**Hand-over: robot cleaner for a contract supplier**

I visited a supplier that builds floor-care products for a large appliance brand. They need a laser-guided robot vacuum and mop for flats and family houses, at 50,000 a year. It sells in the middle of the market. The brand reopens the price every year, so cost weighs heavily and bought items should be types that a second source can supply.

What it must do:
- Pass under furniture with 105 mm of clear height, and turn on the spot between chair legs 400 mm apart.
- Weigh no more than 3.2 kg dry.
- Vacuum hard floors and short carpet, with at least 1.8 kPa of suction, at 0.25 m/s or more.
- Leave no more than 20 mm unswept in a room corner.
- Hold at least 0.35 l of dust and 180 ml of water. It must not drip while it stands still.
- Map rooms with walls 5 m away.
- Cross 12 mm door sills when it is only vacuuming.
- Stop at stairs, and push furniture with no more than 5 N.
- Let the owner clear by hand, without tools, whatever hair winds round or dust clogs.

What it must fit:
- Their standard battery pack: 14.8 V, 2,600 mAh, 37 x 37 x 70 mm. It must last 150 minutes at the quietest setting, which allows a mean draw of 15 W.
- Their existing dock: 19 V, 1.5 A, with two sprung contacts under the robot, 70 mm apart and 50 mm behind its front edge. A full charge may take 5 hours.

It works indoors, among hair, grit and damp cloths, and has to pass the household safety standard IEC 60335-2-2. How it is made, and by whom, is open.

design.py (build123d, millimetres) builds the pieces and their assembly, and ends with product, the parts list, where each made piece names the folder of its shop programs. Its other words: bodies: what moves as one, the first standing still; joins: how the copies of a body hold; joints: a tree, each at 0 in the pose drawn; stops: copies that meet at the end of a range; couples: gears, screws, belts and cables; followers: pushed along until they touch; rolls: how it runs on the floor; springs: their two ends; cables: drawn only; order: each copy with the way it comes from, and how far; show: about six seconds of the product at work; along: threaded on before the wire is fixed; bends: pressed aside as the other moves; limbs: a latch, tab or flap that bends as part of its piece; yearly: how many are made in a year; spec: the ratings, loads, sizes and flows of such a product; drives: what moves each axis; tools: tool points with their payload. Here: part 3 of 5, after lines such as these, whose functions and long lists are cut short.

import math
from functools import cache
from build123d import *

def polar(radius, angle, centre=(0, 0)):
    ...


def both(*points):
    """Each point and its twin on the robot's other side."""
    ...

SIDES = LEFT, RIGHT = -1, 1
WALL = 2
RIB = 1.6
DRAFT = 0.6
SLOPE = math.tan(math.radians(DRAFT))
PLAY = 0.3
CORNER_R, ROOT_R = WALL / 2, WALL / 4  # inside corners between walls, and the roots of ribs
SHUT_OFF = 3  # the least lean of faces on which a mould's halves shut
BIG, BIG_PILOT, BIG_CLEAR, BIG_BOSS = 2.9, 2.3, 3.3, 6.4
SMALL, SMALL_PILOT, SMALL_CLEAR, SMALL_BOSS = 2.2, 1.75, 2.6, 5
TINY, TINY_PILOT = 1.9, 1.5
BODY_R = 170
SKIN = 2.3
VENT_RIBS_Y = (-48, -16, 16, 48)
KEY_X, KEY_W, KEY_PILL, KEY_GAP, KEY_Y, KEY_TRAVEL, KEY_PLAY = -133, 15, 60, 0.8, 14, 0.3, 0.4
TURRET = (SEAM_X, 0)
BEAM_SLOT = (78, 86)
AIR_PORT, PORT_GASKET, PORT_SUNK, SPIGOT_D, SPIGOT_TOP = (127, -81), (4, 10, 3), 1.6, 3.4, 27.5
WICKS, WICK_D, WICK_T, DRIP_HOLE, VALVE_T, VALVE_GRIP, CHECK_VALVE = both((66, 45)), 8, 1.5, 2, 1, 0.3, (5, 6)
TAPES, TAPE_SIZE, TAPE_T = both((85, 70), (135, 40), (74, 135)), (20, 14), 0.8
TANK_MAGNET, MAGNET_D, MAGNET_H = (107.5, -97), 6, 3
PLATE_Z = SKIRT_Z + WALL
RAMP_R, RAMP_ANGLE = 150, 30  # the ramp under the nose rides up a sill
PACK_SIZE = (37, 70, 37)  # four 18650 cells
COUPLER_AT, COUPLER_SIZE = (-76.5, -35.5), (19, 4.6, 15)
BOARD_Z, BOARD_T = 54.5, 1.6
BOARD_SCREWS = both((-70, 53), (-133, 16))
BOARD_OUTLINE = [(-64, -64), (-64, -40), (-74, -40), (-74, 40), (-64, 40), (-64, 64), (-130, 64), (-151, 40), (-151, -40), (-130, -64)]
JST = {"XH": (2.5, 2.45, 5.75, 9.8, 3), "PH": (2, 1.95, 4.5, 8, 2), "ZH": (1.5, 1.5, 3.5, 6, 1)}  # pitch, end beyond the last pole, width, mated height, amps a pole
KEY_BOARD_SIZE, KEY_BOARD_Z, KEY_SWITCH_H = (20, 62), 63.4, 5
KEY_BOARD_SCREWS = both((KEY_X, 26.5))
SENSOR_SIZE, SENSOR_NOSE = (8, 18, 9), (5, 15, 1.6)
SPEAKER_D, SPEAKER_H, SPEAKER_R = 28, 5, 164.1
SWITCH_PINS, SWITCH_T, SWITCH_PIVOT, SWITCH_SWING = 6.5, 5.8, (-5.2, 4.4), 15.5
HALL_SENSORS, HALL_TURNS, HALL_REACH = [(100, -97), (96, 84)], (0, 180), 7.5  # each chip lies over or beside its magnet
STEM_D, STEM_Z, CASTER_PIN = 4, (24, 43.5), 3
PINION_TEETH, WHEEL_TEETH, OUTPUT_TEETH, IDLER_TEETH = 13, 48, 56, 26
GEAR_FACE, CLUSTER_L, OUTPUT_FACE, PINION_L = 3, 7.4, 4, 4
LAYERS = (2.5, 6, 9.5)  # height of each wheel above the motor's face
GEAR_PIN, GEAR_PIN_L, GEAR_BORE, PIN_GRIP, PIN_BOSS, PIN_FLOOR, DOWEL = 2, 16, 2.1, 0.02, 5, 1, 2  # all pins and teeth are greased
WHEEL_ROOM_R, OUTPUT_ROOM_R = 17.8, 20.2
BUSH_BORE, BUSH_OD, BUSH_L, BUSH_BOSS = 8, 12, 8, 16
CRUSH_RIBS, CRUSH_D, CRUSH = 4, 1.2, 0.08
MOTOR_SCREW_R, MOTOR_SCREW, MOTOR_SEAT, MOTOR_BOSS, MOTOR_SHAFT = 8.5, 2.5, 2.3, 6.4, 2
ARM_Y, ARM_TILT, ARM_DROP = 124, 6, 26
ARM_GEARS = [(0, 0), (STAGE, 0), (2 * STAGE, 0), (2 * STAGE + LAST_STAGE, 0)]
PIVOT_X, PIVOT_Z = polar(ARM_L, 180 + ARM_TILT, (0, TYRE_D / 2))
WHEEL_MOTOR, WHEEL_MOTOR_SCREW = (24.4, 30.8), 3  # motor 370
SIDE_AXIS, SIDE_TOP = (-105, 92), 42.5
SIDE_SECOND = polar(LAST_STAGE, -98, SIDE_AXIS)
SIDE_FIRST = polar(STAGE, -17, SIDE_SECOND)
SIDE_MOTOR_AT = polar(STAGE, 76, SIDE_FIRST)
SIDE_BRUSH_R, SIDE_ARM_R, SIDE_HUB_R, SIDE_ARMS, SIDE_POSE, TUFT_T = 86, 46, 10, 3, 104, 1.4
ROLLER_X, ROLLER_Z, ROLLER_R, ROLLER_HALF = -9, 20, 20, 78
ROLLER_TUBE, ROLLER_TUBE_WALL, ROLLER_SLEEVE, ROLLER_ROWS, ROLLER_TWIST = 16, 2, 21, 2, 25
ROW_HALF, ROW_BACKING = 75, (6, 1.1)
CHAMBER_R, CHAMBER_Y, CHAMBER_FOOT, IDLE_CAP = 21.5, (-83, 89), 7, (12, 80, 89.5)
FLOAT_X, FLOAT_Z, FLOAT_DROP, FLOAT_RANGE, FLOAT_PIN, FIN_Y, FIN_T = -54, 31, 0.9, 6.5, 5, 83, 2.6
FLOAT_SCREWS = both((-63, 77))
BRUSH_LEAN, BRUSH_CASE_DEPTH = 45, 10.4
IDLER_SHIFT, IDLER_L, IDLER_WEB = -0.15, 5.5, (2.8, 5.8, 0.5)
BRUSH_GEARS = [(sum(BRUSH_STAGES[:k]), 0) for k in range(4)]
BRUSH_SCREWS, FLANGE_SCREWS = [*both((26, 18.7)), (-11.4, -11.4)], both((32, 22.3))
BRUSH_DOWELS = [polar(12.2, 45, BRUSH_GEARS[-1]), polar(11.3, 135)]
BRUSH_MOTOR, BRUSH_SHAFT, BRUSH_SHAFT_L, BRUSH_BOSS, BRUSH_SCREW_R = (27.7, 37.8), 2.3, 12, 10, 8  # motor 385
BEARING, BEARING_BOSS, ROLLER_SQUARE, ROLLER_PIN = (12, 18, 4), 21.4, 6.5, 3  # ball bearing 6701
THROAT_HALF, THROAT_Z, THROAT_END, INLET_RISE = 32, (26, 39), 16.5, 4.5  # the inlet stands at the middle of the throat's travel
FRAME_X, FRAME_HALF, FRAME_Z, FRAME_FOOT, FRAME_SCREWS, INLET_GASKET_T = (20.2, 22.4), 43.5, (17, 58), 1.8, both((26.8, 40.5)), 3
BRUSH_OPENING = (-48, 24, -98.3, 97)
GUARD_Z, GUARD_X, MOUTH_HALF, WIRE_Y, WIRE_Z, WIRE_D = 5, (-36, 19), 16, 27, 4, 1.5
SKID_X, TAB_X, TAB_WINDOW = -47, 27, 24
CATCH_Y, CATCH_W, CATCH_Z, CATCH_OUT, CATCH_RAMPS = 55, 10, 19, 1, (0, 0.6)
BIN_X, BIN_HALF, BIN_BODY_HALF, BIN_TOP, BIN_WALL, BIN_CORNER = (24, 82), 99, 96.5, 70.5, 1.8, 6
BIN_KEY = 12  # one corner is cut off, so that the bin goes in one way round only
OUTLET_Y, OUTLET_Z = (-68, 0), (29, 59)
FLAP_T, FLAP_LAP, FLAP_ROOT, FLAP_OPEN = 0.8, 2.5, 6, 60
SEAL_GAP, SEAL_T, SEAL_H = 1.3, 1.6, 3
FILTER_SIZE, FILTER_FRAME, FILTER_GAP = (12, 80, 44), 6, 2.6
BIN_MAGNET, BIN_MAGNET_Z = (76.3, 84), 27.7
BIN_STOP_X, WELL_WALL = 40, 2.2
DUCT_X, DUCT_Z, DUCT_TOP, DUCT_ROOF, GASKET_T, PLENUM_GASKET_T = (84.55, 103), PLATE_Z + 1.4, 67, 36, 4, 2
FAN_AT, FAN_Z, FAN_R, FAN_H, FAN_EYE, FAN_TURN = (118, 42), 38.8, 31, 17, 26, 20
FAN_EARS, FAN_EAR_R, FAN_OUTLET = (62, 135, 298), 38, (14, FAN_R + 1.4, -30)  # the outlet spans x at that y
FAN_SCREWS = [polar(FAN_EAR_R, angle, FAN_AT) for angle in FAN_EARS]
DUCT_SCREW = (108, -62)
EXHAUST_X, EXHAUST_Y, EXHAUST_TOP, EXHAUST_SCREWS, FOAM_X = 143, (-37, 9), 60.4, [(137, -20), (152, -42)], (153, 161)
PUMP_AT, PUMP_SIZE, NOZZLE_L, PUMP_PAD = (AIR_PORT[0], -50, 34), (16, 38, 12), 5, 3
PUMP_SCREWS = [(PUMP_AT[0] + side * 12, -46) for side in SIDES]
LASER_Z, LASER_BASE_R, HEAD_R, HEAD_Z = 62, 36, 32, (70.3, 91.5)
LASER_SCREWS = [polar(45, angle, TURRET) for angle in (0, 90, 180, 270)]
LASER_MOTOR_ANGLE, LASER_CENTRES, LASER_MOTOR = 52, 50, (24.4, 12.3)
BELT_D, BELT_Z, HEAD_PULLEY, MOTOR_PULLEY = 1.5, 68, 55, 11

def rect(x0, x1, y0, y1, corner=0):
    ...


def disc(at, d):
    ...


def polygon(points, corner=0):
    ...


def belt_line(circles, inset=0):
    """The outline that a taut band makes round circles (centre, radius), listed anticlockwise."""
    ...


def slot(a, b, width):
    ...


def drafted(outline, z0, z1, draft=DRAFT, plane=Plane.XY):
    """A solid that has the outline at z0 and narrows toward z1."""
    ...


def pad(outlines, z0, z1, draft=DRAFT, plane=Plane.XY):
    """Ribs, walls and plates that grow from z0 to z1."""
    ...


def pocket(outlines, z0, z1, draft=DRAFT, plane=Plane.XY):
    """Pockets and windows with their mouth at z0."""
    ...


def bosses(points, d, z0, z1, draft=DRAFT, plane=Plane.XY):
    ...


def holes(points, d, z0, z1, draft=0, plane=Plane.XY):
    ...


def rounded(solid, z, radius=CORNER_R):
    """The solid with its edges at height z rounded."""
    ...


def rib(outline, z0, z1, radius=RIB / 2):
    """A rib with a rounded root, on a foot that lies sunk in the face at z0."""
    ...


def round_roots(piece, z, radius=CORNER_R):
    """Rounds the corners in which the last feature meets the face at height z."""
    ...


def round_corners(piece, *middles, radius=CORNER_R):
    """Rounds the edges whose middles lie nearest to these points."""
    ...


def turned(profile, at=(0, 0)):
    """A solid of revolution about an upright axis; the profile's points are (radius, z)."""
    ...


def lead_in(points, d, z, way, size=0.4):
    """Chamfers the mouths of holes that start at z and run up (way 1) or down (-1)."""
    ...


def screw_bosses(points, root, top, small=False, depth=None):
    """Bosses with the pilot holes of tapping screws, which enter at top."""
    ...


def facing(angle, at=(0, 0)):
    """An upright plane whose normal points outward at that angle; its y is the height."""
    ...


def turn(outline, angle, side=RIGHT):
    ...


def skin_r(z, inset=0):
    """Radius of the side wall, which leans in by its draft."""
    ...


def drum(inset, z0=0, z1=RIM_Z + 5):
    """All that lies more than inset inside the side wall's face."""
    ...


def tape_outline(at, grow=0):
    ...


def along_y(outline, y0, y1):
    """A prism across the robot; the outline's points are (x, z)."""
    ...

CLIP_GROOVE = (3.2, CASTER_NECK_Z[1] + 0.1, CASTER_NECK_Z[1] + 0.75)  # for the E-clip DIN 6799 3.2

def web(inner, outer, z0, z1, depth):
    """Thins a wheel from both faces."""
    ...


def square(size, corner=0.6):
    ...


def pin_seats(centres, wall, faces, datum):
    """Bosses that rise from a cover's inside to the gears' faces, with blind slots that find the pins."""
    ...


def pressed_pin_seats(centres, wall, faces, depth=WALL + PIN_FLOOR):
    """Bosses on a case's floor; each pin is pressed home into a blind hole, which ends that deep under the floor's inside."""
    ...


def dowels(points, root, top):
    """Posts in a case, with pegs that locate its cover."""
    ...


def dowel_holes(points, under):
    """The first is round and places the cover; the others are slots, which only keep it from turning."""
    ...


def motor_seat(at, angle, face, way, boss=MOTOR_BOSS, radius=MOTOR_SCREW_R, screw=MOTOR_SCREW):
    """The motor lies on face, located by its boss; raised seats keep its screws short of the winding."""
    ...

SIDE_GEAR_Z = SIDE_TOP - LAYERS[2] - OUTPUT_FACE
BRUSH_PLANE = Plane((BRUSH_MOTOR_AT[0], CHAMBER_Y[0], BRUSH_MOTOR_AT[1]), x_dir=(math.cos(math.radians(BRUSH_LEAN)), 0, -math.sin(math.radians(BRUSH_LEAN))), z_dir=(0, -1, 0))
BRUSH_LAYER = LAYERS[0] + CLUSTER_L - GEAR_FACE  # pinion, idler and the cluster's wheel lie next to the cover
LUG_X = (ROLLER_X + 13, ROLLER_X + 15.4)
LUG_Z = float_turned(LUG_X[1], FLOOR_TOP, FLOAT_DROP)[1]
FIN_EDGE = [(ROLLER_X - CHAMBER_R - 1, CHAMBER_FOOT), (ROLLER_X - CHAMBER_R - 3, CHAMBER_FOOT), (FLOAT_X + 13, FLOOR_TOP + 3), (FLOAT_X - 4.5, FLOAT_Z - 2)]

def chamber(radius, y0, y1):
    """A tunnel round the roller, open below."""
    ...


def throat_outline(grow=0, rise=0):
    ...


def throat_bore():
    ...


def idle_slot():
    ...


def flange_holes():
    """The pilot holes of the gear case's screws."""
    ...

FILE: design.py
@cache
def make_brush_housing():
    (y0, y1), outer = CHAMBER_Y, CHAMBER_R + WALL
    fin = FIN_EDGE + [(FLOAT_X - 3, FLOAT_Z + 4), (ROLLER_X - 18, FLOAT_Z + 4)]
    flange = fin + [(ROLLER_X - 4, ROLLER_Z + outer + 7), (ROLLER_X + 9, ROLLER_Z + outer + 7), (ROLLER_X + outer - 1, ROLLER_Z + 3), (ROLLER_X + outer, CHAMBER_FOOT)]
    with BuildPart() as housing:
        add(chamber(outer, y0 + 0.2, y1))
        # The drive end is a flange that runs forward to its pivot; a fin carries the other pivot
        add(along_y(polygon(flange), y0, y0 + 5) & drafted(rect(-80, 40, y0 - 5, y0 + FIN_T + 0.1), CHAMBER_FOOT, 60))
        for x, _, z in map(BRUSH_PLANE.from_local_coords, FLANGE_SCREWS):  # blocks for the gear case's screws
            add(along_y(polygon(flange), y0, y0 + 8) & drafted(rect(x - 2.8, x + 2.8, y0 + 1, y0 + 8), CHAMBER_FOOT, z + 2.5))
        add(along_y(polygon(fin), FIN_Y - 5, FIN_Y + 1) & drafted(rect(-80, 40, FIN_Y - FIN_T - 0.1, FIN_Y + 0.3), CHAMBER_FOOT, 60))
        add([along_y(disc((FLOAT_X, FLOAT_Z), FLOAT_PIN), side * (FIN_Y - 1), side * (FIN_Y - 8.5)) for side in SIDES])
        add([along_y(disc((FLOAT_X, FLOAT_Z), FLOAT_PIN + 1.6), side * (FIN_Y - 1), side * (FIN_Y - 4.5)) for side in SIDES])
        pocket([disc((FLOAT_X, FLOAT_Z), 2.4)], FIN_Y + 1, FIN_Y - 7, 0, Plane.XZ)
        pocket([disc((FLOAT_X, FLOAT_Z), 2.4)], -FIN_Y - 1, 7 - FIN_Y, 0, Plane.XZ)
        pad(throat_outline(WALL), ROLLER_X + 4, THROAT_END, plane=facing(0))
        # Ledges for the guard's catches, and the lug by which the unit hangs on the chassis when the robot is lifted
        pad([rect(ROLLER_X + way * (outer - 1), ROLLER_X + way * (outer + CATCH_OUT + 0.2), y - CATCH_W / 2, y + CATCH_W / 2) for way in SIDES for _, y in both((0, CATCH_Y))], CHAMBER_FOOT, CATCH_Z)
        pad(rect(*LUG_X, y1 - 1, BRUSH_OPENING[3] + 2.2), LUG_Z, LUG_Z + 8)
        tunnel = chamber(CHAMBER_R, y0 + FIN_T - 0.4, y1 - WALL)
        ends = [edge for edge in tunnel.edges() if edge.center().Z > CHAMBER_FOOT + 1 and abs(edge.center().Y) > ROLLER_HALF]
        add(tunnel.solid().fillet(CORNER_R, ends), mode=Mode.SUBTRACT)
        add([throat_bore(), idle_slot(), *flange_holes()], mode=Mode.SUBTRACT)
    return housing.part


def brush_case_outline(inset=0):
    motor, _, cluster, roller = BRUSH_GEARS
    return belt_line([(motor, 14.5), (cluster, WHEEL_ROOM_R), (roller, 11.7), (cluster, WHEEL_ROOM_R)], inset)


@cache
def make_brush_gear_case():
    motor, idler, cluster, roller = BRUSH_GEARS
    with BuildPart() as case:
        pad(brush_case_outline(), 0, BRUSH_CASE_DEPTH)
        pocket(brush_case_outline(WALL), BRUSH_CASE_DEPTH, WALL)
        motor_seat(motor, 90, 0, 1, BRUSH_BOSS, BRUSH_SCREW_R)
        pad([slot(at, cluster, SMALL_BOSS + 1) - brush_case_outline(1) for at in FLANGE_SCREWS], 0, WALL, 0)  # ears, screwed from this side
        holes(FLANGE_SCREWS, SMALL_CLEAR, 0, WALL)
        # The ball bearing is pressed onto a shoulder, in a boss that is the case's pilot
        _, outside, width = BEARING
        bosses([roller], BEARING_BOSS, 0, WALL - width - 0.6)
        pressed_pin_seats([idler], WALL, [BRUSH_LAYER + GEAR_FACE - IDLER_L - 0.2], WALL - PIN_FLOOR)
        pressed_pin_seats([cluster], WALL, [LAYERS[0] - 0.2])
        holes([roller], outside - 0.06, WALL + PLAY, WALL - width)
        holes([roller], outside - 1.6, WALL - width, WALL - width - 0.6)
        lead_in([roller], outside - 0.06, WALL, -1, 0.3)
        screw_bosses(BRUSH_SCREWS, 0, BRUSH_CASE_DEPTH, small=True, depth=BRUSH_CASE_DEPTH - WALL)
        dowels(BRUSH_DOWELS, 0, BRUSH_CASE_DEPTH)
    return case.part


@cache
def make_brush_gear_cover():
    with BuildPart() as cover:
        with BuildSketch(Plane.XY.offset(BRUSH_CASE_DEPTH)):
            add(brush_case_outline(0.1))
            with Locations(*BRUSH_SCREWS, *BRUSH_DOWELS):
                Circle(SMALL_BOSS / 2 + 0.2)
        extrude(amount=WALL)
        pin_seats(BRUSH_GEARS[1:3], BRUSH_CASE_DEPTH, [BRUSH_LAYER + GEAR_FACE + 0.2] * 2, BRUSH_DOWELS[0])
        holes(BRUSH_SCREWS, SMALL_CLEAR, BRUSH_CASE_DEPTH, BRUSH_CASE_DEPTH + WALL)
        dowel_holes(BRUSH_DOWELS, BRUSH_CASE_DEPTH)
        bosses([(BRUSH_GEARS[-1][0] + 5.3, 0)], 2.4, BRUSH_CASE_DEPTH, WALL + PLAY + OUTPUT_FACE + 0.2)  # takes the socket gear's thrust
        bosses(BRUSH_GEARS[:1], 6.4, BRUSH_CASE_DEPTH + WALL, BRUSH_SHAFT_L + 1.8)  # room for the motor's shaft
        holes(BRUSH_GEARS[:1], 3.4, BRUSH_CASE_DEPTH, BRUSH_SHAFT_L + 0.6)
    return cover.part


@cache
def make_pivot_cap():
    """About its screw; two lips straddle the saddle."""
    reach = FLOAT_X - FLOAT_SCREWS[0][0]
    with BuildPart() as cap:
        pad([rect(-3.5, 5.2, -3.2, 3.2, 1), rect(0, reach + 5.5, -1.3, 1.3, 0.5)], 0, WALL, 0)
        pad([rect(3.5, 4.8, side * 1.3, side * 2.6) for side in SIDES], 0, -1.5, 0)
        holes([(0, 0)], BIG_CLEAR, 0, WALL)
    return cap.part


@cache
def make_roller_tube():
    with BuildPart() as tube:
        with BuildSketch():
            Circle(ROLLER_TUBE / 2)
            Circle(ROLLER_TUBE / 2 - ROLLER_TUBE_WALL, mode=Mode.SUBTRACT)
        extrude(amount=ROLLER_HALF, both=True)
    return tube.part


def vee_row(section, reach=ROLLER_HALF):
    """A row along the roller that twists back from the middle to both ends, notched for the guard's wires."""
    with BuildPart() as row:
        half = Solid.extrude_linear_with_rotation(section.face(), (0, 0, 0), (0, 0, reach), ROLLER_TWIST * reach / ROLLER_HALF)
        add([half, half.mirror(Plane.XY)])
        add([turned([(14, z - 1.8), (25, z - 1.8), (25, z + 1.8), (14, z + 1.8)]) for z in (-WIRE_Y, WIRE_Y)], mode=Mode.SUBTRACT)
    return row.part


def row_section(inner=ROLLER_TUBE / 2, outer=ROLLER_R - 0.1):
    """Bristles woven into a backing strip that lies on the tube."""
    wide, thick = ROW_BACKING
    with BuildSketch() as section:
        Circle(ROLLER_TUBE / 2 + thick)
        add(rect(0, ROLLER_R, -wide / 2, wide / 2), mode=Mode.INTERSECT)
        add(rect(ROLLER_TUBE / 2, outer, -1.4, 1.4))
        Circle(inner, mode=Mode.SUBTRACT)
    return section.sketch


ROW_TURNS = [90 - ROLLER_TWIST / 2 + k * 360 / ROLLER_ROWS for k in range(ROLLER_ROWS)]


@cache
def make_roller_blades():
    """It is moulded over the tube and the bristle rows, and buries their backing strips at the sides and ends."""
    blade, room = vee_row(rect(ROLLER_SLEEVE / 2 - 0.6, ROLLER_R, -0.6, 0.6)), vee_row(row_section(ROLLER_TUBE / 2 - 1, ROLLER_SLEEVE / 2 + 1), ROW_HALF)
    with BuildPart() as sleeve:
        with BuildSketch():
            Circle(ROLLER_SLEEVE / 2)
            Circle(ROLLER_TUBE / 2, mode=Mode.SUBTRACT)
        extrude(amount=ROLLER_HALF, both=True)
        with PolarLocations(0, ROLLER_ROWS, -ROLLER_TWIST / 2):
            add(blade)
        add([room.rotate(Axis.Z, angle) for angle in ROW_TURNS], mode=Mode.SUBTRACT)
    return sleeve.part


@cache
def make_bristle_row():
    return vee_row(row_section(), ROW_HALF)


PLUG_FLANGE, PLUG_L = 1.5, 8


def roller_plug():
    """z = 0 is the tube's end; the spigot points to -z."""
    bore = ROLLER_TUBE - 2 * ROLLER_TUBE_WALL
    bosses([(0, 0)], ROLLER_SLEEVE, 0, PLUG_FLANGE)
    bosses([(0, 0)], bore - 0.04, 0, -PLUG_L)
    holes([(0, 0)], bore - 3.2, -PLUG_L, -0.5, DRAFT)


@cache
def make_drive_plug():
    with BuildPart() as plug:
        roller_plug()
        pad(square(ROLLER_SQUARE), PLUG_FLANGE, PLUG_FLANGE + 7)
        holes([(0, 0)], 3, -1, PLUG_FLANGE + 5.5, DRAFT)
    return plug.part


@cache
def make_idle_plug():
    with BuildPart() as plug:
        roller_plug()
        bosses([(0, 0)], 6, 0, -6)
        holes([(0, 0)], ROLLER_PIN - 0.04, PLUG_FLANGE, -4.5)
        lead_in([(0, 0)], ROLLER_PIN - 0.04, PLUG_FLANGE, -1, 0.3)
    return plug.part


@cache
def make_idle_cap():
    """z = 0 faces the roller; its flat rests on the guard."""
    d, start, end = IDLE_CAP
    with BuildPart() as cap:
        with BuildSketch(mode=Mode.PRIVATE) as outline:
            Circle(d / 2)
            add(rect(-d / 2, d / 2, -d / 2, 0))
        pad(outline.sketch, 0, end - start)
        holes([(0, 0)], 5.94, 0, 4)
        holes([(0, 0)], 4.4, 4, 6)
        holes([(0, 0)], 8, end - start, 6, DRAFT)
    return cap.part


def catch_windows(lengths=(CATCH_W + 0.6, TAB_WINDOW), reach=0):
    """The rear ones are long, so that the strips behind them twist; reach: how far they run on into the catches."""
    face = CHAMBER_R + WALL + CATCH_OUT + 0.3
    return [rect(ROLLER_X + way * (face - 1.5), ROLLER_X + way * (face + reach), y - length / 2, y + length / 2) for way, length in zip(SIDES, lengths) for _, y in both((0, CATCH_Y))]


def skid_z(x):
    """Height of the underside of the guard's skid."""
    return GUARD_Z + (GUARD_X[0] - x) * math.tan(math.radians(RAMP_ANGLE))


def guard_mouth(grow=0):
    return rect(ROLLER_X - MOUTH_HALF - grow, ROLLER_X + MOUTH_HALF + grow, -ROLLER_HALF - 1.5 - grow, ROLLER_HALF + 1.5 + grow, 1 + grow)


@cache
def make_guard_wire():
    with BuildPart() as wire:
        with BuildSketch(Plane.YZ):
            Circle(WIRE_D / 2)
        extrude(amount=MOUTH_HALF + 1.5, both=True)
    return wire.part


def guard_wires():
    return [Pos(ROLLER_X, side * WIRE_Y, WIRE_Z) * make_guard_wire() for side in SIDES]


SCRAPER_X, SCRAPER_T = ROLLER_X + MOUTH_HALF + WALL, 1


@cache
def make_brush_guard():
    face, (d, _, end) = CHAMBER_R + WALL + CATCH_OUT + 0.3, IDLE_CAP
    with BuildPart() as guard:
        front, lip = GUARD_X[0], ROLLER_X - MOUTH_HALF - WALL
        pad(rect(*GUARD_X, CHAMBER_Y[0], end + 2.5), GUARD_Z, CHAMBER_FOOT, 0)
        fillet(guard.edges().filter_by(Axis.Z).group_by(Axis.X)[-1], 3)
        pad(guard_mouth(WALL), GUARD_Z, GUARD_Z - 2.6)
        # A skid and a ramp before the mouth lift the unit over a sill; a rib behind the mouth makes a slot for the scraper
        skid = polygon([(front, GUARD_Z), (front, CHAMBER_FOOT), (SKID_X, skid_z(SKID_X) + WALL), (SKID_X, skid_z(SKID_X))])
        add(along_y(skid, -BODY_R, BODY_R) & drafted(rect(SKID_X - 1, 0, CHAMBER_Y[0], end + 2.5), GUARD_Z, ROLLER_Z))
        add(along_y(polygon([(lip + 0.5, GUARD_Z), (lip - 4.5, GUARD_Z), (lip + 0.1, GUARD_Z - 2.6), (lip + 0.5, GUARD_Z - 2.6)]), -ROLLER_HALF, ROLLER_HALF))
        pad(rect(SCRAPER_X + SCRAPER_T, SCRAPER_X + SCRAPER_T + RIB, -ROLLER_HALF, ROLLER_HALF), GUARD_Z, GUARD_Z - 2.6, 0)
        for end_z in (GUARD_Z - 2.6, CHAMBER_FOOT):
            pocket(guard_mouth(SLOPE * abs(end_z - WIRE_Z)), end_z, WIRE_Z)
        add(guard_wires(), mode=Mode.SUBTRACT)
        # Four catches, each moulded through a window. A finger on the tab behind a rear one tips it off its ledge, and the guard swings down
        pad([rect(GUARD_X[1] - 2, TAB_X, y - CATCH_W / 2, y + CATCH_W / 2, 1.5) for _, y in both((0, CATCH_Y))], GUARD_Z, CHAMBER_FOOT, 0)
        pocket(catch_windows(), GUARD_Z, CHAMBER_FOOT, 0)
        for way, ramp in zip(SIDES, CATCH_RAMPS):
            hook = [(face, CHAMBER_FOOT), (face + 1.7, CHAMBER_FOOT), (face + 1.4, CATCH_Z + 3.5), (face + 0.2, CATCH_Z + 3.5), (face - 0.8, CATCH_Z + 1), (face - 0.8, CATCH_Z + ramp), (face - 0.15, CATCH_Z)]
            for _, y in both((0, CATCH_Y)):
                add(along_y(polygon([(ROLLER_X + way * x, z) for x, z in hook]), y - CATCH_W, y + CATCH_W) & drafted(rect(-60, 60, y - CATCH_W / 2, y + CATCH_W / 2), CHAMBER_FOOT, 30, SHUT_OFF))
        # A rib under the idle cap, and one behind it
        pad(rect(ROLLER_X - 5, ROLLER_X + 5, end - 7, end - 5), CHAMBER_FOOT, ROLLER_Z - d / 2)
        pad(rect(ROLLER_X - 6, ROLLER_X + 6, end + 0.1, end + 2.1), CHAMBER_FOOT, ROLLER_Z - 2)
    return guard.part


@cache
def make_scraper():
    with BuildPart() as blade:
        with BuildSketch():
            RectangleRounded(2 * ROLLER_HALF, GUARD_Z, 0.5)
        extrude(amount=SCRAPER_T)
    return blade.part


FOLD_X, FOLD_OUT, FOLD_W, FOLD_WALL, CUFF_X = 18.5, 11, 2.4, 0.6, 10


@cache
def make_bellows():
    """Along z. One cuff is stretched over the throat and glued, the other is glued into the inlet frame; the thin fold between them follows the float."""
    start, end, half = THROAT_END, FRAME_X[0] + 0.2, INLET_RISE / 2
    front, back, t = FOLD_X - FOLD_W / 2, FOLD_X + FOLD_W / 2, FOLD_WALL
    outside = [(CUFF_X, WALL + 0.8, 0), (start, WALL + 0.8, 0), (front, FOLD_OUT, half), (back, FOLD_OUT, half), (end, 2, INLET_RISE), (FRAME_X[1] - 0.3, 2, INLET_RISE)]  # place, growth, rise
    inside = [(CUFF_X, WALL - 0.2, 0), (start + t, WALL - 0.2, 0), (front + t, FOLD_OUT - t, half), (back - t, FOLD_OUT - t, half), (end - t, 1, INLET_RISE), (FRAME_X[1] - 0.3, 1, INLET_RISE)]
    with BuildPart() as bellows:
        for sections, mode in ((outside, Mode.ADD), (inside, Mode.SUBTRACT)):
            for at, grow, rise in sections:
                with BuildSketch(Plane.XY.offset(at)):
                    add(throat_outline(grow, rise))
            loft(ruled=True, mode=mode)
        pocket(polygon([(THROAT_Z[0] - 4, THROAT_END - 1.8), (THROAT_Z[0], THROAT_END - 1.8), (THROAT_Z[1], CUFF_X - 1), (THROAT_Z[0] - 4, CUFF_X - 1)]), -FRAME_HALF, FRAME_HALF, 0, Plane.YZ)  # clears the tunnel
    return bellows.part


def frame_window():
    return drafted(throat_outline(2, INLET_RISE), FRAME_X[0] - 5, FRAME_X[1], 0, facing(0))


@cache
def make_inlet_frame():
    """It holds the bellows' fixed end and the gasket that the bin's inlet lies against."""
    foot, top = FRAME_Z
    with BuildPart() as frame:
        pad(rect(*FRAME_X, -FRAME_HALF, FRAME_HALF), foot, top)
        pad(rect(FRAME_X[0] + 1, FRAME_SCREWS[0][0] + 2.5, -FRAME_HALF, FRAME_HALF), foot, foot + FRAME_FOOT, 0)
        round_corners(frame, (FRAME_X[1], 0, foot + FRAME_FOOT))
        holes(FRAME_SCREWS, SMALL_CLEAR, foot, foot + FRAME_FOOT)
        add(frame_window(), mode=Mode.SUBTRACT)
    return frame.part


@cache
def make_inlet_gasket():
    with BuildPart() as gasket:
        with BuildSketch():
            add(throat_outline(5.5, INLET_RISE - FRAME_Z[0]))
            add(throat_outline(1, INLET_RISE - FRAME_Z[0]), mode=Mode.SUBTRACT)
        extrude(amount=INLET_GASKET_T)
    return gasket.part


# ---------------------------------------------------------------- bin, duct and pump clamp

def keyed(x0, x1, half, inset=0):
    """A plan of the bin, with its rear left corner cut off."""
    cut = BIN_X[1] + BIN_BODY_HALF - BIN_KEY - inset * math.sqrt(2)
    return polygon([(x0, -half), (cut - half, -half), (x1, x1 - cut), (x1, half), (x0, half)], BIN_CORNER - max(inset, 0))


def bin_outline(inset=0):
    return keyed(BIN_X[0] + inset, BIN_X[1] - inset, BIN_BODY_HALF - inset, inset)

def bin_windows():
    """The inlet in the front wall and the outlet in the rear one."""
    return [drafted(throat_outline(0, INLET_RISE), BIN_X[0] - 5, BIN_X[0] + 2.6, 0, facing(0)), drafted(rect(*OUTLET_Y, *OUTLET_Z, 3), BIN_X[1] - 2.6, BIN_X[1] + 5, 0, facing(0))]


BIN_FLOOR = PLATE_Z + BIN_WALL
FILTER_AT = (BIN_X[1] - BIN_WALL - SLOPE * (BIN_TOP - BIN_FLOOR) - FILTER_GAP, sum(OUTLET_Y) / 2, BIN_FLOOR)
FLAP_Z = THROAT_Z[1] + INLET_RISE + FLAP_LAP  # where the flap bends
BIN_CATCH_Z, BIN_CATCH_W = BIN_TOP - 12, 14


def filter_channel(side):
    """Plan of a channel that takes an edge of the filter: a cheek that grows out of the rear wall, and a lip."""
    x, y, _ = FILTER_AT
    wall, lip, inner = x + FILTER_GAP, x - FILTER_SIZE[0] - 0.2, FILTER_SIZE[1] / 2 + 0.1
    outer, flare = inner + WALL, 1.6
    corners = [(wall, outer), (wall, inner), (lip, inner)]
    plan = [(lip - 2.1, outer), (lip - 2.1, inner - 5), (lip, inner - 5), *corners[:0:-1], (wall, inner - flare), (wall + 1.5, inner - flare), (wall + 1.5, outer + flare), (wall, outer + flare), corners[0]]
    with BuildSketch() as outline:
        add(polygon([(a, y + side * b) for a, b in plan]))
        for (a, b), radius in zip(corners, (BIN_WALL / 2, BIN_WALL / 2, ROOT_R)):
            fillet(outline.vertices().sort_by_distance((a, y + side * b, 0))[0], radius)
    return outline.sketch


@cache
def make_bin():
    x, y, _ = FILTER_AT
    thick, half = FILTER_SIZE[0], FILTER_SIZE[1] / 2
    with BuildPart() as tub:
        pad(bin_outline(), BIN_TOP, PLATE_Z)
        chamfer(tub.edges().group_by(Axis.Z)[0], 1.2)  # leads past the gasket and the bellows
        pad([rect(BIN_STOP_X - 0.4, BIN_STOP_X + 2.3, side * (BIN_BODY_HALF - 2), side * (BIN_BODY_HALF + 1.7)) for side in SIDES], BIN_TOP, PLATE_Z + 1.5)  # ribs that locate it
        pad(rect(sum(BIN_X) / 2 - BIN_CATCH_W / 2, sum(BIN_X) / 2 + BIN_CATCH_W / 2, -BIN_BODY_HALF - 0.9, BIN_BODY_HALF + 0.9), BIN_TOP, BIN_CATCH_Z)  # ledges for the lid's catches
        pocket(bin_outline(BIN_WALL), BIN_TOP, BIN_FLOOR)
        round_roots(tub, BIN_FLOOR, BIN_WALL / 2)
        for side in SIDES:  # channels, with straight ribs that press the filter onto its gasket
            pad(filter_channel(side), BIN_FLOOR, BIN_FLOOR + FILTER_SIZE[2] - 4)
            bosses([(x - thick - CRUSH_D / 2, y + side * (half - 3))], CRUSH_D, BIN_FLOOR, BIN_FLOOR + FILTER_SIZE[2] - 10, 0)
        bosses([BIN_MAGNET], MAGNET_D + 3, BIN_FLOOR, BIN_MAGNET_Z + MAGNET_H)
        holes([BIN_MAGNET], MAGNET_D + 0.2, BIN_MAGNET_Z + MAGNET_H, BIN_MAGNET_Z)
        holes([BIN_MAGNET], MAGNET_D - 1.4, BIN_MAGNET_Z, BIN_FLOOR, DRAFT)
        add(bin_windows(), mode=Mode.SUBTRACT)
    return tub.part


def bin_catch_windows(reach=0):
    """They are as wide as the catches' roots; reach: how far they run on into these."""
    middle = sum(BIN_X) / 2
    return [rect(middle - BIN_CATCH_W / 2, middle + BIN_CATCH_W / 2, side * (BIN_BODY_HALF - BIN_WALL / 2), side * (BIN_BODY_HALF + 1 + reach)) for side in SIDES]


@cache
def make_bin_lid():
    middle, top, face = sum(BIN_X) / 2, BIN_TOP + BIN_WALL, BIN_BODY_HALF + 1
    wells = lambda grow: [rect(middle - 18 - grow, middle + 6 + grow, side * (5 - grow), side * (22 + grow), 3 + grow) for side in SIDES]
    with BuildPart() as lid:
        pad(keyed(*BIN_X, BIN_HALF), BIN_TOP, top, 0)
        pad(bin_outline(BIN_WALL + SEAL_GAP), BIN_TOP, BIN_TOP - SEAL_H - 0.3)  # a lip that carries the seal
        pocket(bin_outline(BIN_WALL + SEAL_GAP + 1.3), BIN_TOP - SEAL_H - 0.3, BIN_TOP)
        round_roots(lid, BIN_TOP, BIN_WALL / 2)
        pad(wells(RIB), BIN_TOP, BIN_TOP - 9, 1)  # two finger wells, with the handle between them
        round_roots(lid, BIN_TOP, BIN_WALL / 2)
        pocket(wells(0), top, BIN_TOP - 9 + RIB, 1)
        round_roots(lid, BIN_TOP - 9 + RIB, BIN_WALL / 2)
        x, y, z = FILTER_AT
        add(rib(rect(x - 7, x - 5.6, y - FILTER_SIZE[1] / 2, y + FILTER_SIZE[1] / 2), BIN_TOP, z + FILTER_SIZE[2] + 0.15))  # keeps the filter down
        pocket(bin_catch_windows(), top, BIN_TOP, 0)
        for side in SIDES:
            hook = [(face, BIN_TOP), (face + 1.4, BIN_TOP), (face + 1.25, BIN_CATCH_Z - 2.5), (face + 0.3, BIN_CATCH_Z - 2.5), (face - 0.7, BIN_CATCH_Z - 0.5), (face - 0.7, BIN_CATCH_Z - 0.05), (face - 0.1, BIN_CATCH_Z - 0.05)]
            add(drafted(polygon([(side * a, b) for a, b in hook]), *BIN_X, 0, Plane.YZ) & drafted(rect(middle - BIN_CATCH_W / 2, middle + BIN_CATCH_W / 2, -BODY_R, BODY_R), BIN_TOP, BIN_CATCH_Z - 4, SHUT_OFF + 1))
    return lid.part


@cache
def make_bin_seal():
    """It lies round the lid's lip, and the bin's wall squeezes its ridge by a fifth; z = 0 is the ridge."""
    with BuildPart() as seal:
        for way in SIDES:
            pad(bin_outline(BIN_WALL + SEAL_GAP - SEAL_T), 0, way * SEAL_H / 2, 20)
        pocket(bin_outline(BIN_WALL + SEAL_GAP), -SEAL_H, SEAL_H, 0)
    return seal.part


@cache
def make_bin_flap():
    """A rubber flap inside the inlet, glued along its top; the air lifts it, and it falls shut when the fan stops. y = 0 is where it bends."""
    with BuildPart() as flap:
        with BuildSketch():
            add(rect(-THROAT_HALF - FLAP_LAP, THROAT_HALF + FLAP_LAP, THROAT_Z[0] - THROAT_Z[1] - 2 * FLAP_LAP, FLAP_ROOT, 2))
        extrude(amount=FLAP_T)
    return flap.part


def duct_plan(inset):
    return [rect(DUCT_X[0] - 0.25 + inset, DUCT_X[1] - inset, OUTLET_Y[0] - 7 + inset, OUTLET_Y[1] + 7 - inset, 3 - inset / 2), belt_line([((DUCT_X[1] - 1, -20), 15), (FAN_AT, 24)], inset)]


def duct_body(inset):
    """A tall box behind the bin's outlet, and a low plenum under the fan."""
    with BuildPart() as body:
        for outline, top in zip(duct_plan(inset), (DUCT_TOP, DUCT_ROOF)):
            add(rounded(drafted(outline, DUCT_Z, top - inset), top - inset, WALL - inset / 2))
    return body.part


def duct_mouth():
    return drafted(rect(*OUTLET_Y, *OUTLET_Z, 3), DUCT_X[0] - 5, DUCT_X[0] + 2.6, 0, facing(0))


def duct_ears(grow=0):
    return [slot(at, FAN_AT, 8 + grow) for at in FAN_SCREWS] + [slot(DUCT_SCREW, (DUCT_X[1] - 6, DUCT_SCREW[1]), 8 + grow)]


@cache
def make_fan_duct():
    with BuildPart() as duct:
        add(duct_body(0))
        pad(duct_ears(), DUCT_ROOF - WALL, DUCT_ROOF, 0)
        add(duct_body(WALL), mode=Mode.SUBTRACT)
        round_corners(duct, (DUCT_X[1], -15, DUCT_ROOF))
        holes(FAN_SCREWS + [DUCT_SCREW], BIG_CLEAR, DUCT_ROOF, DUCT_ROOF - WALL)
        holes([FAN_AT], FAN_EYE + 2, DUCT_ROOF, DUCT_ROOF - WALL)
        add(duct_mouth(), mode=Mode.SUBTRACT)
    return duct.part


@cache
def make_duct_gasket():
    """One lies outside the bin's outlet, on the duct, and one inside, behind the filter."""
    (y0, y1), (z0, z1) = OUTLET_Y, OUTLET_Z
    with BuildPart() as gasket:
        with BuildSketch():
            RectangleRounded(y1 - y0 + 9, z1 - z0 + 9, 6)
            RectangleRounded(y1 - y0, z1 - z0, 3, mode=Mode.SUBTRACT)
        extrude(amount=GASKET_T)
    return gasket.part


@cache
def make_plenum_gasket():
    """It seals the duct's open underside on the chassis."""
    with BuildPart() as gasket:
        with BuildSketch():
            add(duct_plan(-0.5))
            add(duct_plan(WALL + 0.8), mode=Mode.SUBTRACT)
        extrude(amount=PLENUM_GASKET_T)
    return gasket.part


def at_fan(x, y):
    """A point of the fan's own plan, in the robot's."""
    return polar(math.hypot(x, y), math.degrees(math.atan2(y, x)) + FAN_TURN, FAN_AT)


def exhaust_body(inset):
    """A hood from the fan's outlet to the vents, open below and behind."""
    left, right, mouth = FAN_OUTLET
    (y0, y1), far = EXHAUST_Y, BODY_R + 5
    plan = polygon([at_fan(left - 1.5, mouth - 0.1), (EXHAUST_X, y0), (far, y0), (far, y1), (FOAM_X[0] + 2, y1), at_fan(right + 2.5, mouth - 0.1)])
    with BuildSketch() as outline:
        add(plan)
        if inset:
            offset(amount=-inset, kind=Kind.INTERSECTION)
        fillet(outline.vertices().sort_by(Axis.X)[:2], CORNER_R + (WALL - inset) / 2)
    hood = drafted(outline.sketch, PLATE_Z, EXHAUST_TOP - inset)
    return rounded(hood, EXHAUST_TOP - inset, ROOT_R + (WALL - inset) / 2) & drum(SKIN + 0.5)


def exhaust_mouth(reach=1):
    left, right, mouth = FAN_OUTLET
    (x0, y0), (x1, y1) = at_fan(left + 1.4, mouth), at_fan(right - 1.8, mouth)
    return drafted(polygon([(x0, y0 - 2.6), (x1, y1 - 2.6), (x1, y1 + reach), (x0, y1 + reach)]), FAN_Z + 1, FAN_Z + FAN_H - 1, 0)


def exhaust_ears(grow=0):
    (x0, y0), (x1, y1) = EXHAUST_SCREWS
    return [slot((x0, y0), (x0 + 10, y0), 8 + grow), slot((x1, y1), (x1, y1 + 10), 8 + grow)]


@cache
def make_exhaust_duct():
    with BuildPart() as duct:
        add(exhaust_body(0))
        pad(exhaust_ears(), DUCT_ROOF - WALL, DUCT_ROOF, 0)
        add([exhaust_body(WALL), exhaust_mouth()], mode=Mode.SUBTRACT)
        holes(EXHAUST_SCREWS, BIG_CLEAR, DUCT_ROOF, DUCT_ROOF - WALL)
        pad([rect(FOAM_X[1], FOAM_X[1] + 1.4, y + way, y + 4.5 * way) for y, way in zip(EXHAUST_Y, (1, -1))], EXHAUST_TOP - WALL, PLATE_Z + 8)  # ribs behind the foam
        pocket(rect(FOAM_X[1] + 1.4, BODY_R, VENT_RIBS_Y[1] - 1.6, VENT_RIBS_Y[1] + 1.6), EXHAUST_TOP, EXHAUST_TOP - WALL, 0)  # the shell's rib passes
    return duct.part


def foam_ring(bore, outside, thickness):
    with BuildPart() as ring:
        with BuildSketch():
            Circle(outside / 2)
            Circle(bore / 2, mode=Mode.SUBTRACT)
        extrude(amount=thickness)
    return ring.part


@cache
def make_fan_gasket():
    return foam_ring(FAN_EYE + 2, FAN_EYE + 16, GASKET_T)


@cache
def make_speaker_gasket():
    return foam_ring(SPEAKER_D - 8, SPEAKER_D, GASKET_T)


@cache
def make_port_gasket():
    return foam_ring(*PORT_GASKET)


@cache
def make_pump_pad():
    with BuildPart() as foam:
        with BuildSketch():
            RectangleRounded(PUMP_SIZE[0] - 2, 9, 2)
        extrude(amount=PUMP_PAD)
    return foam.part


@cache
def make_pump_clamp():
    ends = [(x - PUMP_AT[0], 0) for x, _ in PUMP_SCREWS]
    with BuildPart() as clamp:
        pad(slot(*ends, 9), 0, WALL, 0)
        holes(ends, BIG_CLEAR, 0, WALL)
    return clamp.part


@cache
def make_laser_pulley():
    """A vee groove for the round belt; z = 0 is the belt's plane."""
    r, bore = MOTOR_PULLEY / 2, MOTOR_SHAFT / 2 - 0.03
    with BuildPart() as pulley:
        add(turned([(bore, -2), (r + 0.8, -2), (r + 0.8, -1.1), (r - BELT_D / 2, -0.4), (r - BELT_D / 2, 0.4), (r + 0.8, 1.1), (r + 0.8, 2), (bore, 2)]))
        web(2.2, r - 1.8, -2, 2, 1)
    return pulley.part


# ---------------------------------------------------------------- circuit boards, bare

@cache
def make_main_board():
    with BuildPart() as board:
        pad(polygon(BOARD_OUTLINE, 2), 0, BOARD_T, 0)
        holes(BOARD_SCREWS, 3.2, 0, BOARD_T)
    return board.part


@cache
def make_key_board():
    with BuildPart() as board:
        with BuildSketch():
            RectangleRounded(*KEY_BOARD_SIZE, 2)
        extrude(amount=BOARD_T)
        holes([(0, y) for _, y in KEY_BOARD_SCREWS], 2.7, 0, BOARD_T)
    return board.part


# ---------------------------------------------------------------- bought parts

def rod(d, z0, z1, at=(0, 0), mode=Mode.ADD):
    add(drafted(disc(at, d), z0, z1, 0), mode=mode)


def pan_screw(d, length, head, height, point):
    with BuildPart() as screw:
        add(turned([(0, -length), (d / 10 if point else d / 2 - 0.3, -length), (d / 2, (0.8 * d if point else 0.3) - length), (d / 2, 0), (head / 2, 0), (head / 2, 0.55 * height), (head / 3, height), (0, height)]))
        pocket([turn(rect(-head / 4, head / 4, -d / 10, d / 10), angle) for angle in (0, 90)], height, 0.45 * height, 0)
    return screw.part


SCREW_HEADS = {TINY: (3.6, 1.58, True), SMALL: (4.2, 1.83, True), BIG: (5.5, 2.41, True), WHEEL_MOTOR_SCREW: (5.6, 2.4, False), MOTOR_SCREW: (5, 2.1, False), 2: (4, 1.6, False)}


@cache
def make_screw(d=SMALL, length=6.5):
    return pan_screw(d, length, *SCREW_HEADS[d])


@cache
def make_pin(d=GEAR_PIN, length=GEAR_PIN_L):
    with BuildPart() as pin:
        rod(d, 0, length)
        chamfer(pin.edges().filter_by(GeomType.CIRCLE), d / 10)
    return pin.part


def grooves(d, count, z0, z1):
    pocket([turn(polygon([(d / 2 - 0.12, 0), (d / 2 + 0.1, -0.2), (d / 2 + 0.1, 0.2)]), k * 360 / count) for k in range(count)], z0, z1, 0)


@cache
def make_grooved_pin(d=CASTER_PIN, length=20, grooved=3):
    with BuildPart() as pin:
        add(make_pin(d, length))
        grooves(d, 3, 0, grooved)
    return pin.part


@cache
def make_bush(bore=BUSH_BORE, outside=BUSH_OD, length=BUSH_L):
    with BuildPart() as bush:
        rod(outside, 0, length)
        rod(bore, 0, length, mode=Mode.SUBTRACT)
        chamfer(bush.edges().filter_by(GeomType.CIRCLE), 0.3)
    return bush.part


@cache
def make_bearing_ring(outer=True):
    """A ring of the sealed ball bearing, with half of the room of its balls."""
    bore, outside, width = BEARING
    middle = (bore + outside) / 2
    with BuildPart() as ring:
        rod(outside if outer else middle - 0.04, 0, width)
        rod(middle + 0.04 if outer else bore, 0, width, mode=Mode.SUBTRACT)
        chamfer(ring.edges().filter_by(GeomType.CIRCLE), 0.2)
    return ring.part


@cache
def make_check_valve():
    """A duckbill that lets air into the tank and no water out; z = 0 is its flange's top."""
    d, length = CHECK_VALVE
    with BuildPart() as valve:
        rod(d, 0, -2)
        rod(d - 1, -2, -length)
        for side in SIDES:
            pocket(polygon([(side * d / 2, -2), (side * 0.4, -length), (side * d / 2, -length)]), -d, d, 0, Plane.XZ)
        rod(2, 0, -3, mode=Mode.SUBTRACT)
        pocket(rect(-0.05, 0.05, -1, 1), -3, -length, 0)
    return valve.part


@cache
def make_drip_valve():
    """A disc with a cross slit in its thin middle."""
    with BuildPart() as valve:
        rod(WICK_D, 0, VALVE_T)
        rod(WICK_D - 3, 0, VALVE_T - 0.4, mode=Mode.SUBTRACT)
        pocket([turn(rect(-1.5, 1.5, -0.05, 0.05), angle) for angle in (0, 90)], 0, VALVE_T, 0)
    return valve.part


@cache
def make_outlet_foam():
    with BuildPart() as foam:
        pad(rect(*FOAM_X, EXHAUST_Y[0] + WALL, EXHAUST_Y[1] - WALL), PLATE_Z, EXHAUST_TOP - WALL, 0)
    return foam.part


@cache
def make_e_clip():
    with BuildPart() as clip:
        rod(7, 0, 0.6)
        rod(CLIP_GROOVE[0], 0, 0.6, mode=Mode.SUBTRACT)
        pocket(rect(0, 4, -1.35, 1.35), 0, 0.6, 0)
    return clip.part


@cache
def make_battery_coupler():
    """A plug and socket that clips into the roof of the battery's pocket; z = 0 is the roof's top."""
    w, t, length = COUPLER_SIZE
    with BuildPart() as coupler:
        pad(rect(-w / 2 - 1.5, w / 2 + 1.5, -t / 2 - 1, t / 2 + 1), 0, 1, 0)
        pad(rect(-w / 2, w / 2, -t / 2, t / 2), 0, -length / 2, 0)
        pad(rect(0.5 - w / 2, w / 2 - 0.5, 0.5 - t / 2, t / 2 - 0.5), -length / 2, -length, 0)
        add([along_y(polygon([(side * w / 2, -WALL - 0.05), (side * (w / 2 + 0.5), -WALL - 0.05), (side * w / 2, -WALL - 3)]), -1, 1) for side in SIDES])
    return coupler.part


@cache
def make_motor_can(size=WHEEL_MOTOR, boss=MOTOR_BOSS, shaft=MOTOR_SHAFT, screw=MOTOR_SCREW, radius=MOTOR_SCREW_R, encoder=False, nose=1.2, tabs=2.5):
    """Its front lies on z = 0 and the can at -z; the screws lie along x."""
    d, length = size
    with BuildPart() as can:
        rod(d, 0, 2.5 - length)
        fillet(can.edges().group_by(Axis.Z)[-1], 0.8)
        rod(d - 1, 2.5 - length, -length)
        rod(boss, 0, nose)
        rod(6, -length, -length - 1.5)
        pad([rect(side * d / 3 - 0.2, side * d / 3 + 0.2, -1.2, 1.2) for side in SIDES], -length, -length - tabs, 0)  # terminals
        if encoder:  # a board with the Hall sensor, beside the magnet disc
            rod(d - 1, -length - 1.5, -length - 2.5)
            pad(rect(-2, 2, 6, 8), -length - 2.5, -length - 5.5, 0)
        holes([(-radius, 0), (radius, 0)], screw, 0, -3.3)
        rod(shaft + 0.06, nose, -length - 2.5, mode=Mode.SUBTRACT)
        rod(0.7 * d + 0.6, -3.7, 3.2 - length, mode=Mode.SUBTRACT)
    return can.part


@cache
def make_motor_rotor(size=WHEEL_MOTOR, shaft=MOTOR_SHAFT, reach=6.5, encoder=False):
    d, length = size
    with BuildPart() as rotor:
        rod(shaft, reach, -length - (5 if encoder else 1))
        grooves(shaft, 10, max(reach - 6, 2.5), reach)  # the knurl
        rod(0.7 * d, -4, 3.5 - length)
        if encoder:
            rod(10, -length - 3, -length - 5)
    return rotor.part


@cache
def make_switch():
    """Subminiature microswitch 13 x 6, lying on its side; its lever is at +y."""
    with BuildPart() as case:
        pad(rect(-6.4, 6.4, -1.5, 4.8, 0.4), 0, SWITCH_T, 0)
        holes([(side * SWITCH_PINS / 2, 0) for side in SIDES], 2, 0, SWITCH_T)
        holes([SWITCH_PIVOT], 1.86, 1.25, 4.55)
        pad([rect(x - 0.25, x + 0.25, -5, -1.5) for x in (-5.08, 0, 5.08)], 2.3, 3.5, 0)
    return case.part


@cache
def make_switch_leaf():
    """The lever, free; the sprung plunger under it isn't drawn"""
    with BuildPart() as leaf:
        pad([disc(SWITCH_PIVOT, 1.8), turn(rect(0, 13.2, 0.6, 0.9), SWITCH_SWING).moved(Pos(*SWITCH_PIVOT))], 1.3, 4.5, 0)
    return leaf.part


@cache
def make_key_switch():
    with BuildPart() as case:
        pad(square(6), 0, 3.5, 0)
        rod(3.6, 3.5, 2.5 - KEY_TRAVEL, mode=Mode.SUBTRACT)
    return case.part


@cache
def make_key_plunger():
    with BuildPart() as plunger:
        rod(3.5, 2.5, KEY_SWITCH_H)
    return plunger.part


@cache
def make_infrared_sensor():
    """Emitter and receiver behind two lenses, which look along -z."""
    (w, l, h), (nose_w, nose_l, nose_h) = SENSOR_SIZE, SENSOR_NOSE
    with BuildPart() as sensor:
        pad(rect(-w / 2, w / 2, -l / 2, l / 2, 1), 0, h, 0)
        pad([rect(-nose_w / 2, nose_w / 2, side * 0.4, side * nose_l / 2, 1) for side in SIDES], 0, -nose_h, 0)
    return sensor.part


@cache
def make_hall_sensor():
    with BuildPart() as sensor:
        pad(rect(-4, 11, -4, 4, 1), 0, 1.2, 0)
        pad(rect(HALL_REACH - 2.5, HALL_REACH + 2.5, -3, 3), 1.2, 3.2, 0)
        rod(SMALL_CLEAR, 0, 1.2, mode=Mode.SUBTRACT)
    return sensor.part


@cache
def make_magnet():
    with BuildPart() as magnet:
        rod(MAGNET_D, 0, MAGNET_H)
        chamfer(magnet.edges().filter_by(GeomType.CIRCLE), 0.15)
    return magnet.part


@cache
def make_battery_pack():
    """Four cells in a sleeve, along z, with the protection board at one end."""
    w, length, _ = PACK_SIZE
    with BuildPart() as pack:
        with BuildSketch():
            with GridLocations(w / 2, w / 2, 2, 2):
                Circle(w / 4 - 0.01)
            Rectangle(w - 3, w / 2)
            Rectangle(w / 2, w - 3)
        extrude(amount=length - 4)
        pad(square(w - 3, w / 4), length - 4, length, 0)
    return pack.part


@cache
def make_speaker():
    with BuildPart() as speaker:
        add(turned([(0, -1.6), (SPEAKER_D / 2 - 2, -0.6), (SPEAKER_D / 2 - 2, 0), (SPEAKER_D / 2, 0), (SPEAKER_D / 2, -1.8), (11, -3.2), (6.75, -3.2), (6.75, -SPEAKER_H), (0, -SPEAKER_H)]))
    return speaker.part


@cache
def make_pump():
    """Motor, diaphragm head and nozzle, along z."""
    w, length, h = PUMP_SIZE
    with BuildPart() as pump:
        with BuildSketch(Plane.XY.offset(-length / 2)):
            Circle(w / 2 - 0.2)
            Rectangle(w, h, mode=Mode.INTERSECT)
        extrude(amount=length / 2)
        pad(rect(-w / 2, w / 2, -h / 2, h / 2, 2), 0, length / 2, 0)
        rod(SPIGOT_D, length / 2, length / 2 + NOZZLE_L)
        rod(1.4, length / 2 + NOZZLE_L, 2, mode=Mode.SUBTRACT)
    return pump.part


@cache
def make_air_hose():
    x, y, z = PUMP_AT
    with BuildPart() as hose:
        with BuildLine() as way:
            FilletPolyline((x, y - PUMP_SIZE[1] / 2 - 0.5, z), (*AIR_PORT, z), (*AIR_PORT, PLATE_Z + PORT_SUNK + 0.5), radius=6.5)
        with BuildSketch(Plane(way.line @ 0, z_dir=way.line % 0)):
            Circle(2.5)
            Circle(1.5, mode=Mode.SUBTRACT)
        sweep(path=way.line)
    return hose.part


@cache
def make_filter():
    """Pleats in a frame; its rear face lies on x = 0. The mesh before the pleats isn't drawn"""
    thick, wide, high = FILTER_SIZE
    pleats = [(-1.5 if k % 2 else 2.5 - thick, (k / 24 - 0.5) * (wide - 6)) for k in range(25)]
    with BuildPart() as cassette:
        pad(rect(-thick, 0, -wide / 2, wide / 2), 0, high, 0)
        chamfer(cassette.edges().group_by(Axis.Z)[0].sort_by(Axis.X)[-1], 2)  # leads past the gasket
        pocket(rect(FILTER_FRAME - wide / 2, wide / 2 - FILTER_FRAME, FILTER_FRAME, high - FILTER_FRAME), -thick, 0, 0, Plane.YZ)
        pad(polygon(pleats + [(x - 1.6, y) for x, y in reversed(pleats)]), 3, high - 3, 0)
    return cassette.part


@cache
def make_fan_housing():
    """Volute, ears and the stator with its driver board; the eye looks down from z = 0."""
    volute = lambda inset: [disc((1.5, 0), 2 * (FAN_R - inset)), rect(FAN_OUTLET[0] + inset, FAN_OUTLET[1] - inset, FAN_OUTLET[2] - inset, 0)]
    ears = [polar(FAN_EAR_R, angle - FAN_TURN) for angle in FAN_EARS]
    with BuildPart() as fan:
        pad(volute(0), 0, FAN_H, 0)
        pad([slot(at, (0, 0), 8) for at in ears], 0, WALL, 0)
        bosses(ears, 7, 0, DUCT_ROOF - FAN_Z, 0)
        holes(ears, BIG_CLEAR, WALL, DUCT_ROOF - FAN_Z)
        pocket(volute(1.5), 1.5, FAN_H - 1.5, 0)
        rod(FAN_EYE, 0, 1.5, mode=Mode.SUBTRACT)
        rod(38, FAN_H, FAN_H + 7)
        pad(rect(-16, 16, -14, 14, 3), FAN_H + 7, FAN_H + 8.6, 0)
        pad(rect(-16, -10, -5, 5), FAN_H + 8.6, FAN_H + 12, 0)
        rod(3.06, FAN_H - 1.5, FAN_H + 6, mode=Mode.SUBTRACT)
        rod(30.6, FAN_H + 0.5, FAN_H + 5, mode=Mode.SUBTRACT)
    return fan.part


@cache
def make_fan_impeller():
    with BuildPart() as impeller:
        rod(50, FAN_H - 3.5, FAN_H - 2.2)
        add(turned([(FAN_EYE / 2, 2.2), (25, 5), (25, 6), (FAN_EYE / 2, 3.2)]))
        with BuildSketch(Plane.XY.offset(3)) as blades:
            with PolarLocations(0, 11):
                add(polygon([polar(14, 0), polar(20, 22), polar(24.8, 36), polar(24.8, 38.5), polar(20, 25.5), polar(14, 5)]))
        extrude(amount=FAN_H - 6)
        add(turned([(0, 2), (FAN_EYE / 2, 2), (25, 2), (25, 5), (FAN_EYE / 2, 2.2), (0, 2.2)]), mode=Mode.SUBTRACT)
        rod(7, 8, FAN_H - 3)
        rod(3, 8, FAN_H + 5.8)
        rod(30, FAN_H + 0.8, FAN_H + 4.7)
    return impeller.part


LASER_MOTOR_AT = polar(LASER_CENTRES, LASER_MOTOR_ANGLE, TURRET)


@cache
def make_laser_base():
    """About the turret's axis: ears, the motor's lobe, and the spindle with the power coil."""
    ears, motor = [(x - TURRET[0], y) for x, y in LASER_SCREWS], polar(LASER_CENTRES, LASER_MOTOR_ANGLE)
    with BuildPart() as base:
        rod(2 * LASER_BASE_R, LASER_Z, LASER_Z + 3.8)
        pad([slot(at, (0, 0), 7) for at in ears] + [belt_line([((0, 0), 24), (motor, 13)])], LASER_Z, LASER_Z + WALL, 0)
        rod(30, LASER_Z, HEAD_Z[0] + 3)
        holes(ears, SMALL_CLEAR, LASER_Z, LASER_Z + WALL)
        holes([motor], 6.1, LASER_Z, LASER_Z + WALL)
        holes([polar(MOTOR_SCREW_R, LASER_MOTOR_ANGLE + side * 90, motor) for side in SIDES], 2.2, LASER_Z, LASER_Z + WALL)
    return base.part


@cache
def make_laser_head():
    """The turning head: belt groove, and the laser beside the camera's lens."""
    (low, top), r, beam = HEAD_Z, HEAD_PULLEY / 2, sum(BEAM_SLOT) / 2
    with BuildPart() as head:
        add(turned([(15.05, BELT_Z - 2), (r + 0.8, BELT_Z - 2), (r + 0.8, BELT_Z - 1.1), (r - BELT_D / 2, BELT_Z - 0.4), (r - BELT_D / 2, BELT_Z + 0.4), (r + 0.8, BELT_Z + 1.1), (r + 0.8, low),
                    (HEAD_R, low), (HEAD_R, top - 1.5), (HEAD_R - 1.5, top), (0, top), (0, low + 3.1), (15.05, low + 3.1)]))
        pocket(rect(-19, 19, beam - 5.5, beam + 5.5, 3), HEAD_R + 1, 22, 0, facing(180))
        bosses([(-11, beam)], 6, 22, 27, 0, facing(180))
        bosses([(9, beam)], 10, 22, 27, 0, facing(180))
    return head.part


@cache
def make_laser_belt():
    circles = [((0, 0), HEAD_PULLEY / 2), (polar(LASER_CENTRES, LASER_MOTOR_ANGLE), MOTOR_PULLEY / 2)]
    way = belt_line(circles).face().outer_wire()
    with BuildPart() as belt:
        with BuildSketch(Plane(way @ 0, z_dir=way % 0)):
            Circle(BELT_D / 2)
        sweep(path=way)
    return belt.part


@cache
def make_hook_tape():
    with BuildPart() as tape:
        pad(tape_outline((0, 0)), 0, TAPE_T, 0)
    return tape.part


@cache
def make_connector(series="PH", poles=2):
    """A JST socket with its keyed plug; the poles lie along x."""
    pitch, end, width, height, _ = JST[series]
    half, side, socket_top = (poles - 1) * pitch / 2 + end, width / 2, 0.75 * height
    with BuildPart() as socket:
        pad(rect(-half, half, -side, side), 0, socket_top, 0)
        pad(rect(0.5 - half, half - 0.5, 0.5 - side, side - 0.5), socket_top, height, 0)
        pocket(rect(-0.6, 0.6, -side, 0.5 - side), socket_top, 2, 0)
    return socket.part


# ---------------------------------------------------------------- places

FLIP = Rot(180, 0, 0)
REDUCTION = [(OUTPUT_TEETH, PINION_TEETH), (WHEEL_TEETH, PINION_TEETH), (WHEEL_TEETH, PINION_TEETH)]  # from the output back to the motor: 58.7 to 1
BRUSH_REDUCTION = [(IDLER_TEETH, PINION_TEETH), (WHEEL_TEETH, IDLER_TEETH), (IDLER_TEETH, PINION_TEETH)]  # 7.4 to 1
PINION_W = WALL + PLAY


def meshed(centres, stages, start=0):
    """The turn of each gear in a train at which its teeth fall into those of the gear before."""
    turns = [start]
    for a, b, (teeth_a, teeth_b) in zip(centres, centres[1:], stages):
        way = math.degrees(math.atan2(b[1] - a[1], b[0] - a[0]))
        turns.append(way + 180 + 180 / teeth_b - (turns[-1] - way) * teeth_a / teeth_b)
    return turns


def across(x, y, z, side=LEFT):
    """A place whose z points across the robot, to that side."""
    return Location(Plane((x, y, z), x_dir=(1, 0, 0), z_dir=(0, side, 0)))


def arm_place(side):
    return across(PIVOT_X, side * ARM_Y, PIVOT_Z, side) * Rot(0, 0, -side * ARM_TILT)


def wheel_train(side):
    centres = ARM_GEARS[::-1]
    return [arm_place(side) * Pos(*at, w) * Rot(0, 0, angle) for at, w, angle in zip(centres, (*LAYERS[::-1], PINION_W), meshed(centres, REDUCTION))]


def side_train(side):
    centres = [(x, side * y) for x, y in (SIDE_AXIS, SIDE_SECOND, SIDE_FIRST, SIDE_MOTOR_AT)]
    levels = [Pos(0, 0, SIDE_GEAR_Z)] + [Pos(0, 0, SIDE_TOP - w) * FLIP for w in (LAYERS[1], LAYERS[0], PINION_W)]
    return [Pos(*at) * Rot(0, 0, angle) * level for at, level, angle in zip(centres, levels, meshed(centres, REDUCTION, side * SIDE_POSE))]


def brush_train():
    centres = BRUSH_GEARS[::-1]
    levels = [Pos(0, 0, PINION_W), Pos(0, 0, BRUSH_LAYER + GEAR_FACE) * FLIP, Pos(0, 0, BRUSH_LAYER), Pos(0, 0, BRUSH_CASE_DEPTH - PLAY - PINION_L)]
    return [Location(BRUSH_PLANE) * Pos(*at) * Rot(0, 0, angle) * level for at, level, angle in zip(centres, levels, meshed(centres, BRUSH_REDUCTION))]


def switch_place(switch, z, side, way):
    """way: 1 if the free end of the right one's lever lies clockwise of where the lever looks."""
    (x, y), angle = switch
    along = polar(1, angle - way * 90)
    return Location(Plane((x, side * y, z + SWITCH_T * (side != way)), x_dir=(along[0], side * along[1], 0), z_dir=(0, 0, side * way)))


def window_sensor(angle, z, sunk):
    """An infrared sensor whose lenses lie against the inside of the bumper."""
    reach = math.sqrt(skin_r(z + SENSOR_NOSE[0] / 2, sunk) ** 2 - (SENSOR_NOSE[1] / 2) ** 2) - SENSOR_NOSE[2]
    return Location(facing(angle)) * Pos(0, z, reach) * Rot(0, 0, 90) * FLIP


def screws_down(points, z, frame=Pos()):
    return [frame * Pos(*at, z) for at in points]


def screws_up(points, z, frame=Pos()):
    return [place * FLIP for place in screws_down(points, z, frame)]


def motor_screws(motors, radius=MOTOR_SCREW_R, seat=MOTOR_SEAT):
    return [motor * Pos(side * radius, 0, seat) for motor in motors for side in SIDES]


def by_side(points):
    return [(x, side * y) for side in SIDES for x, y in points]
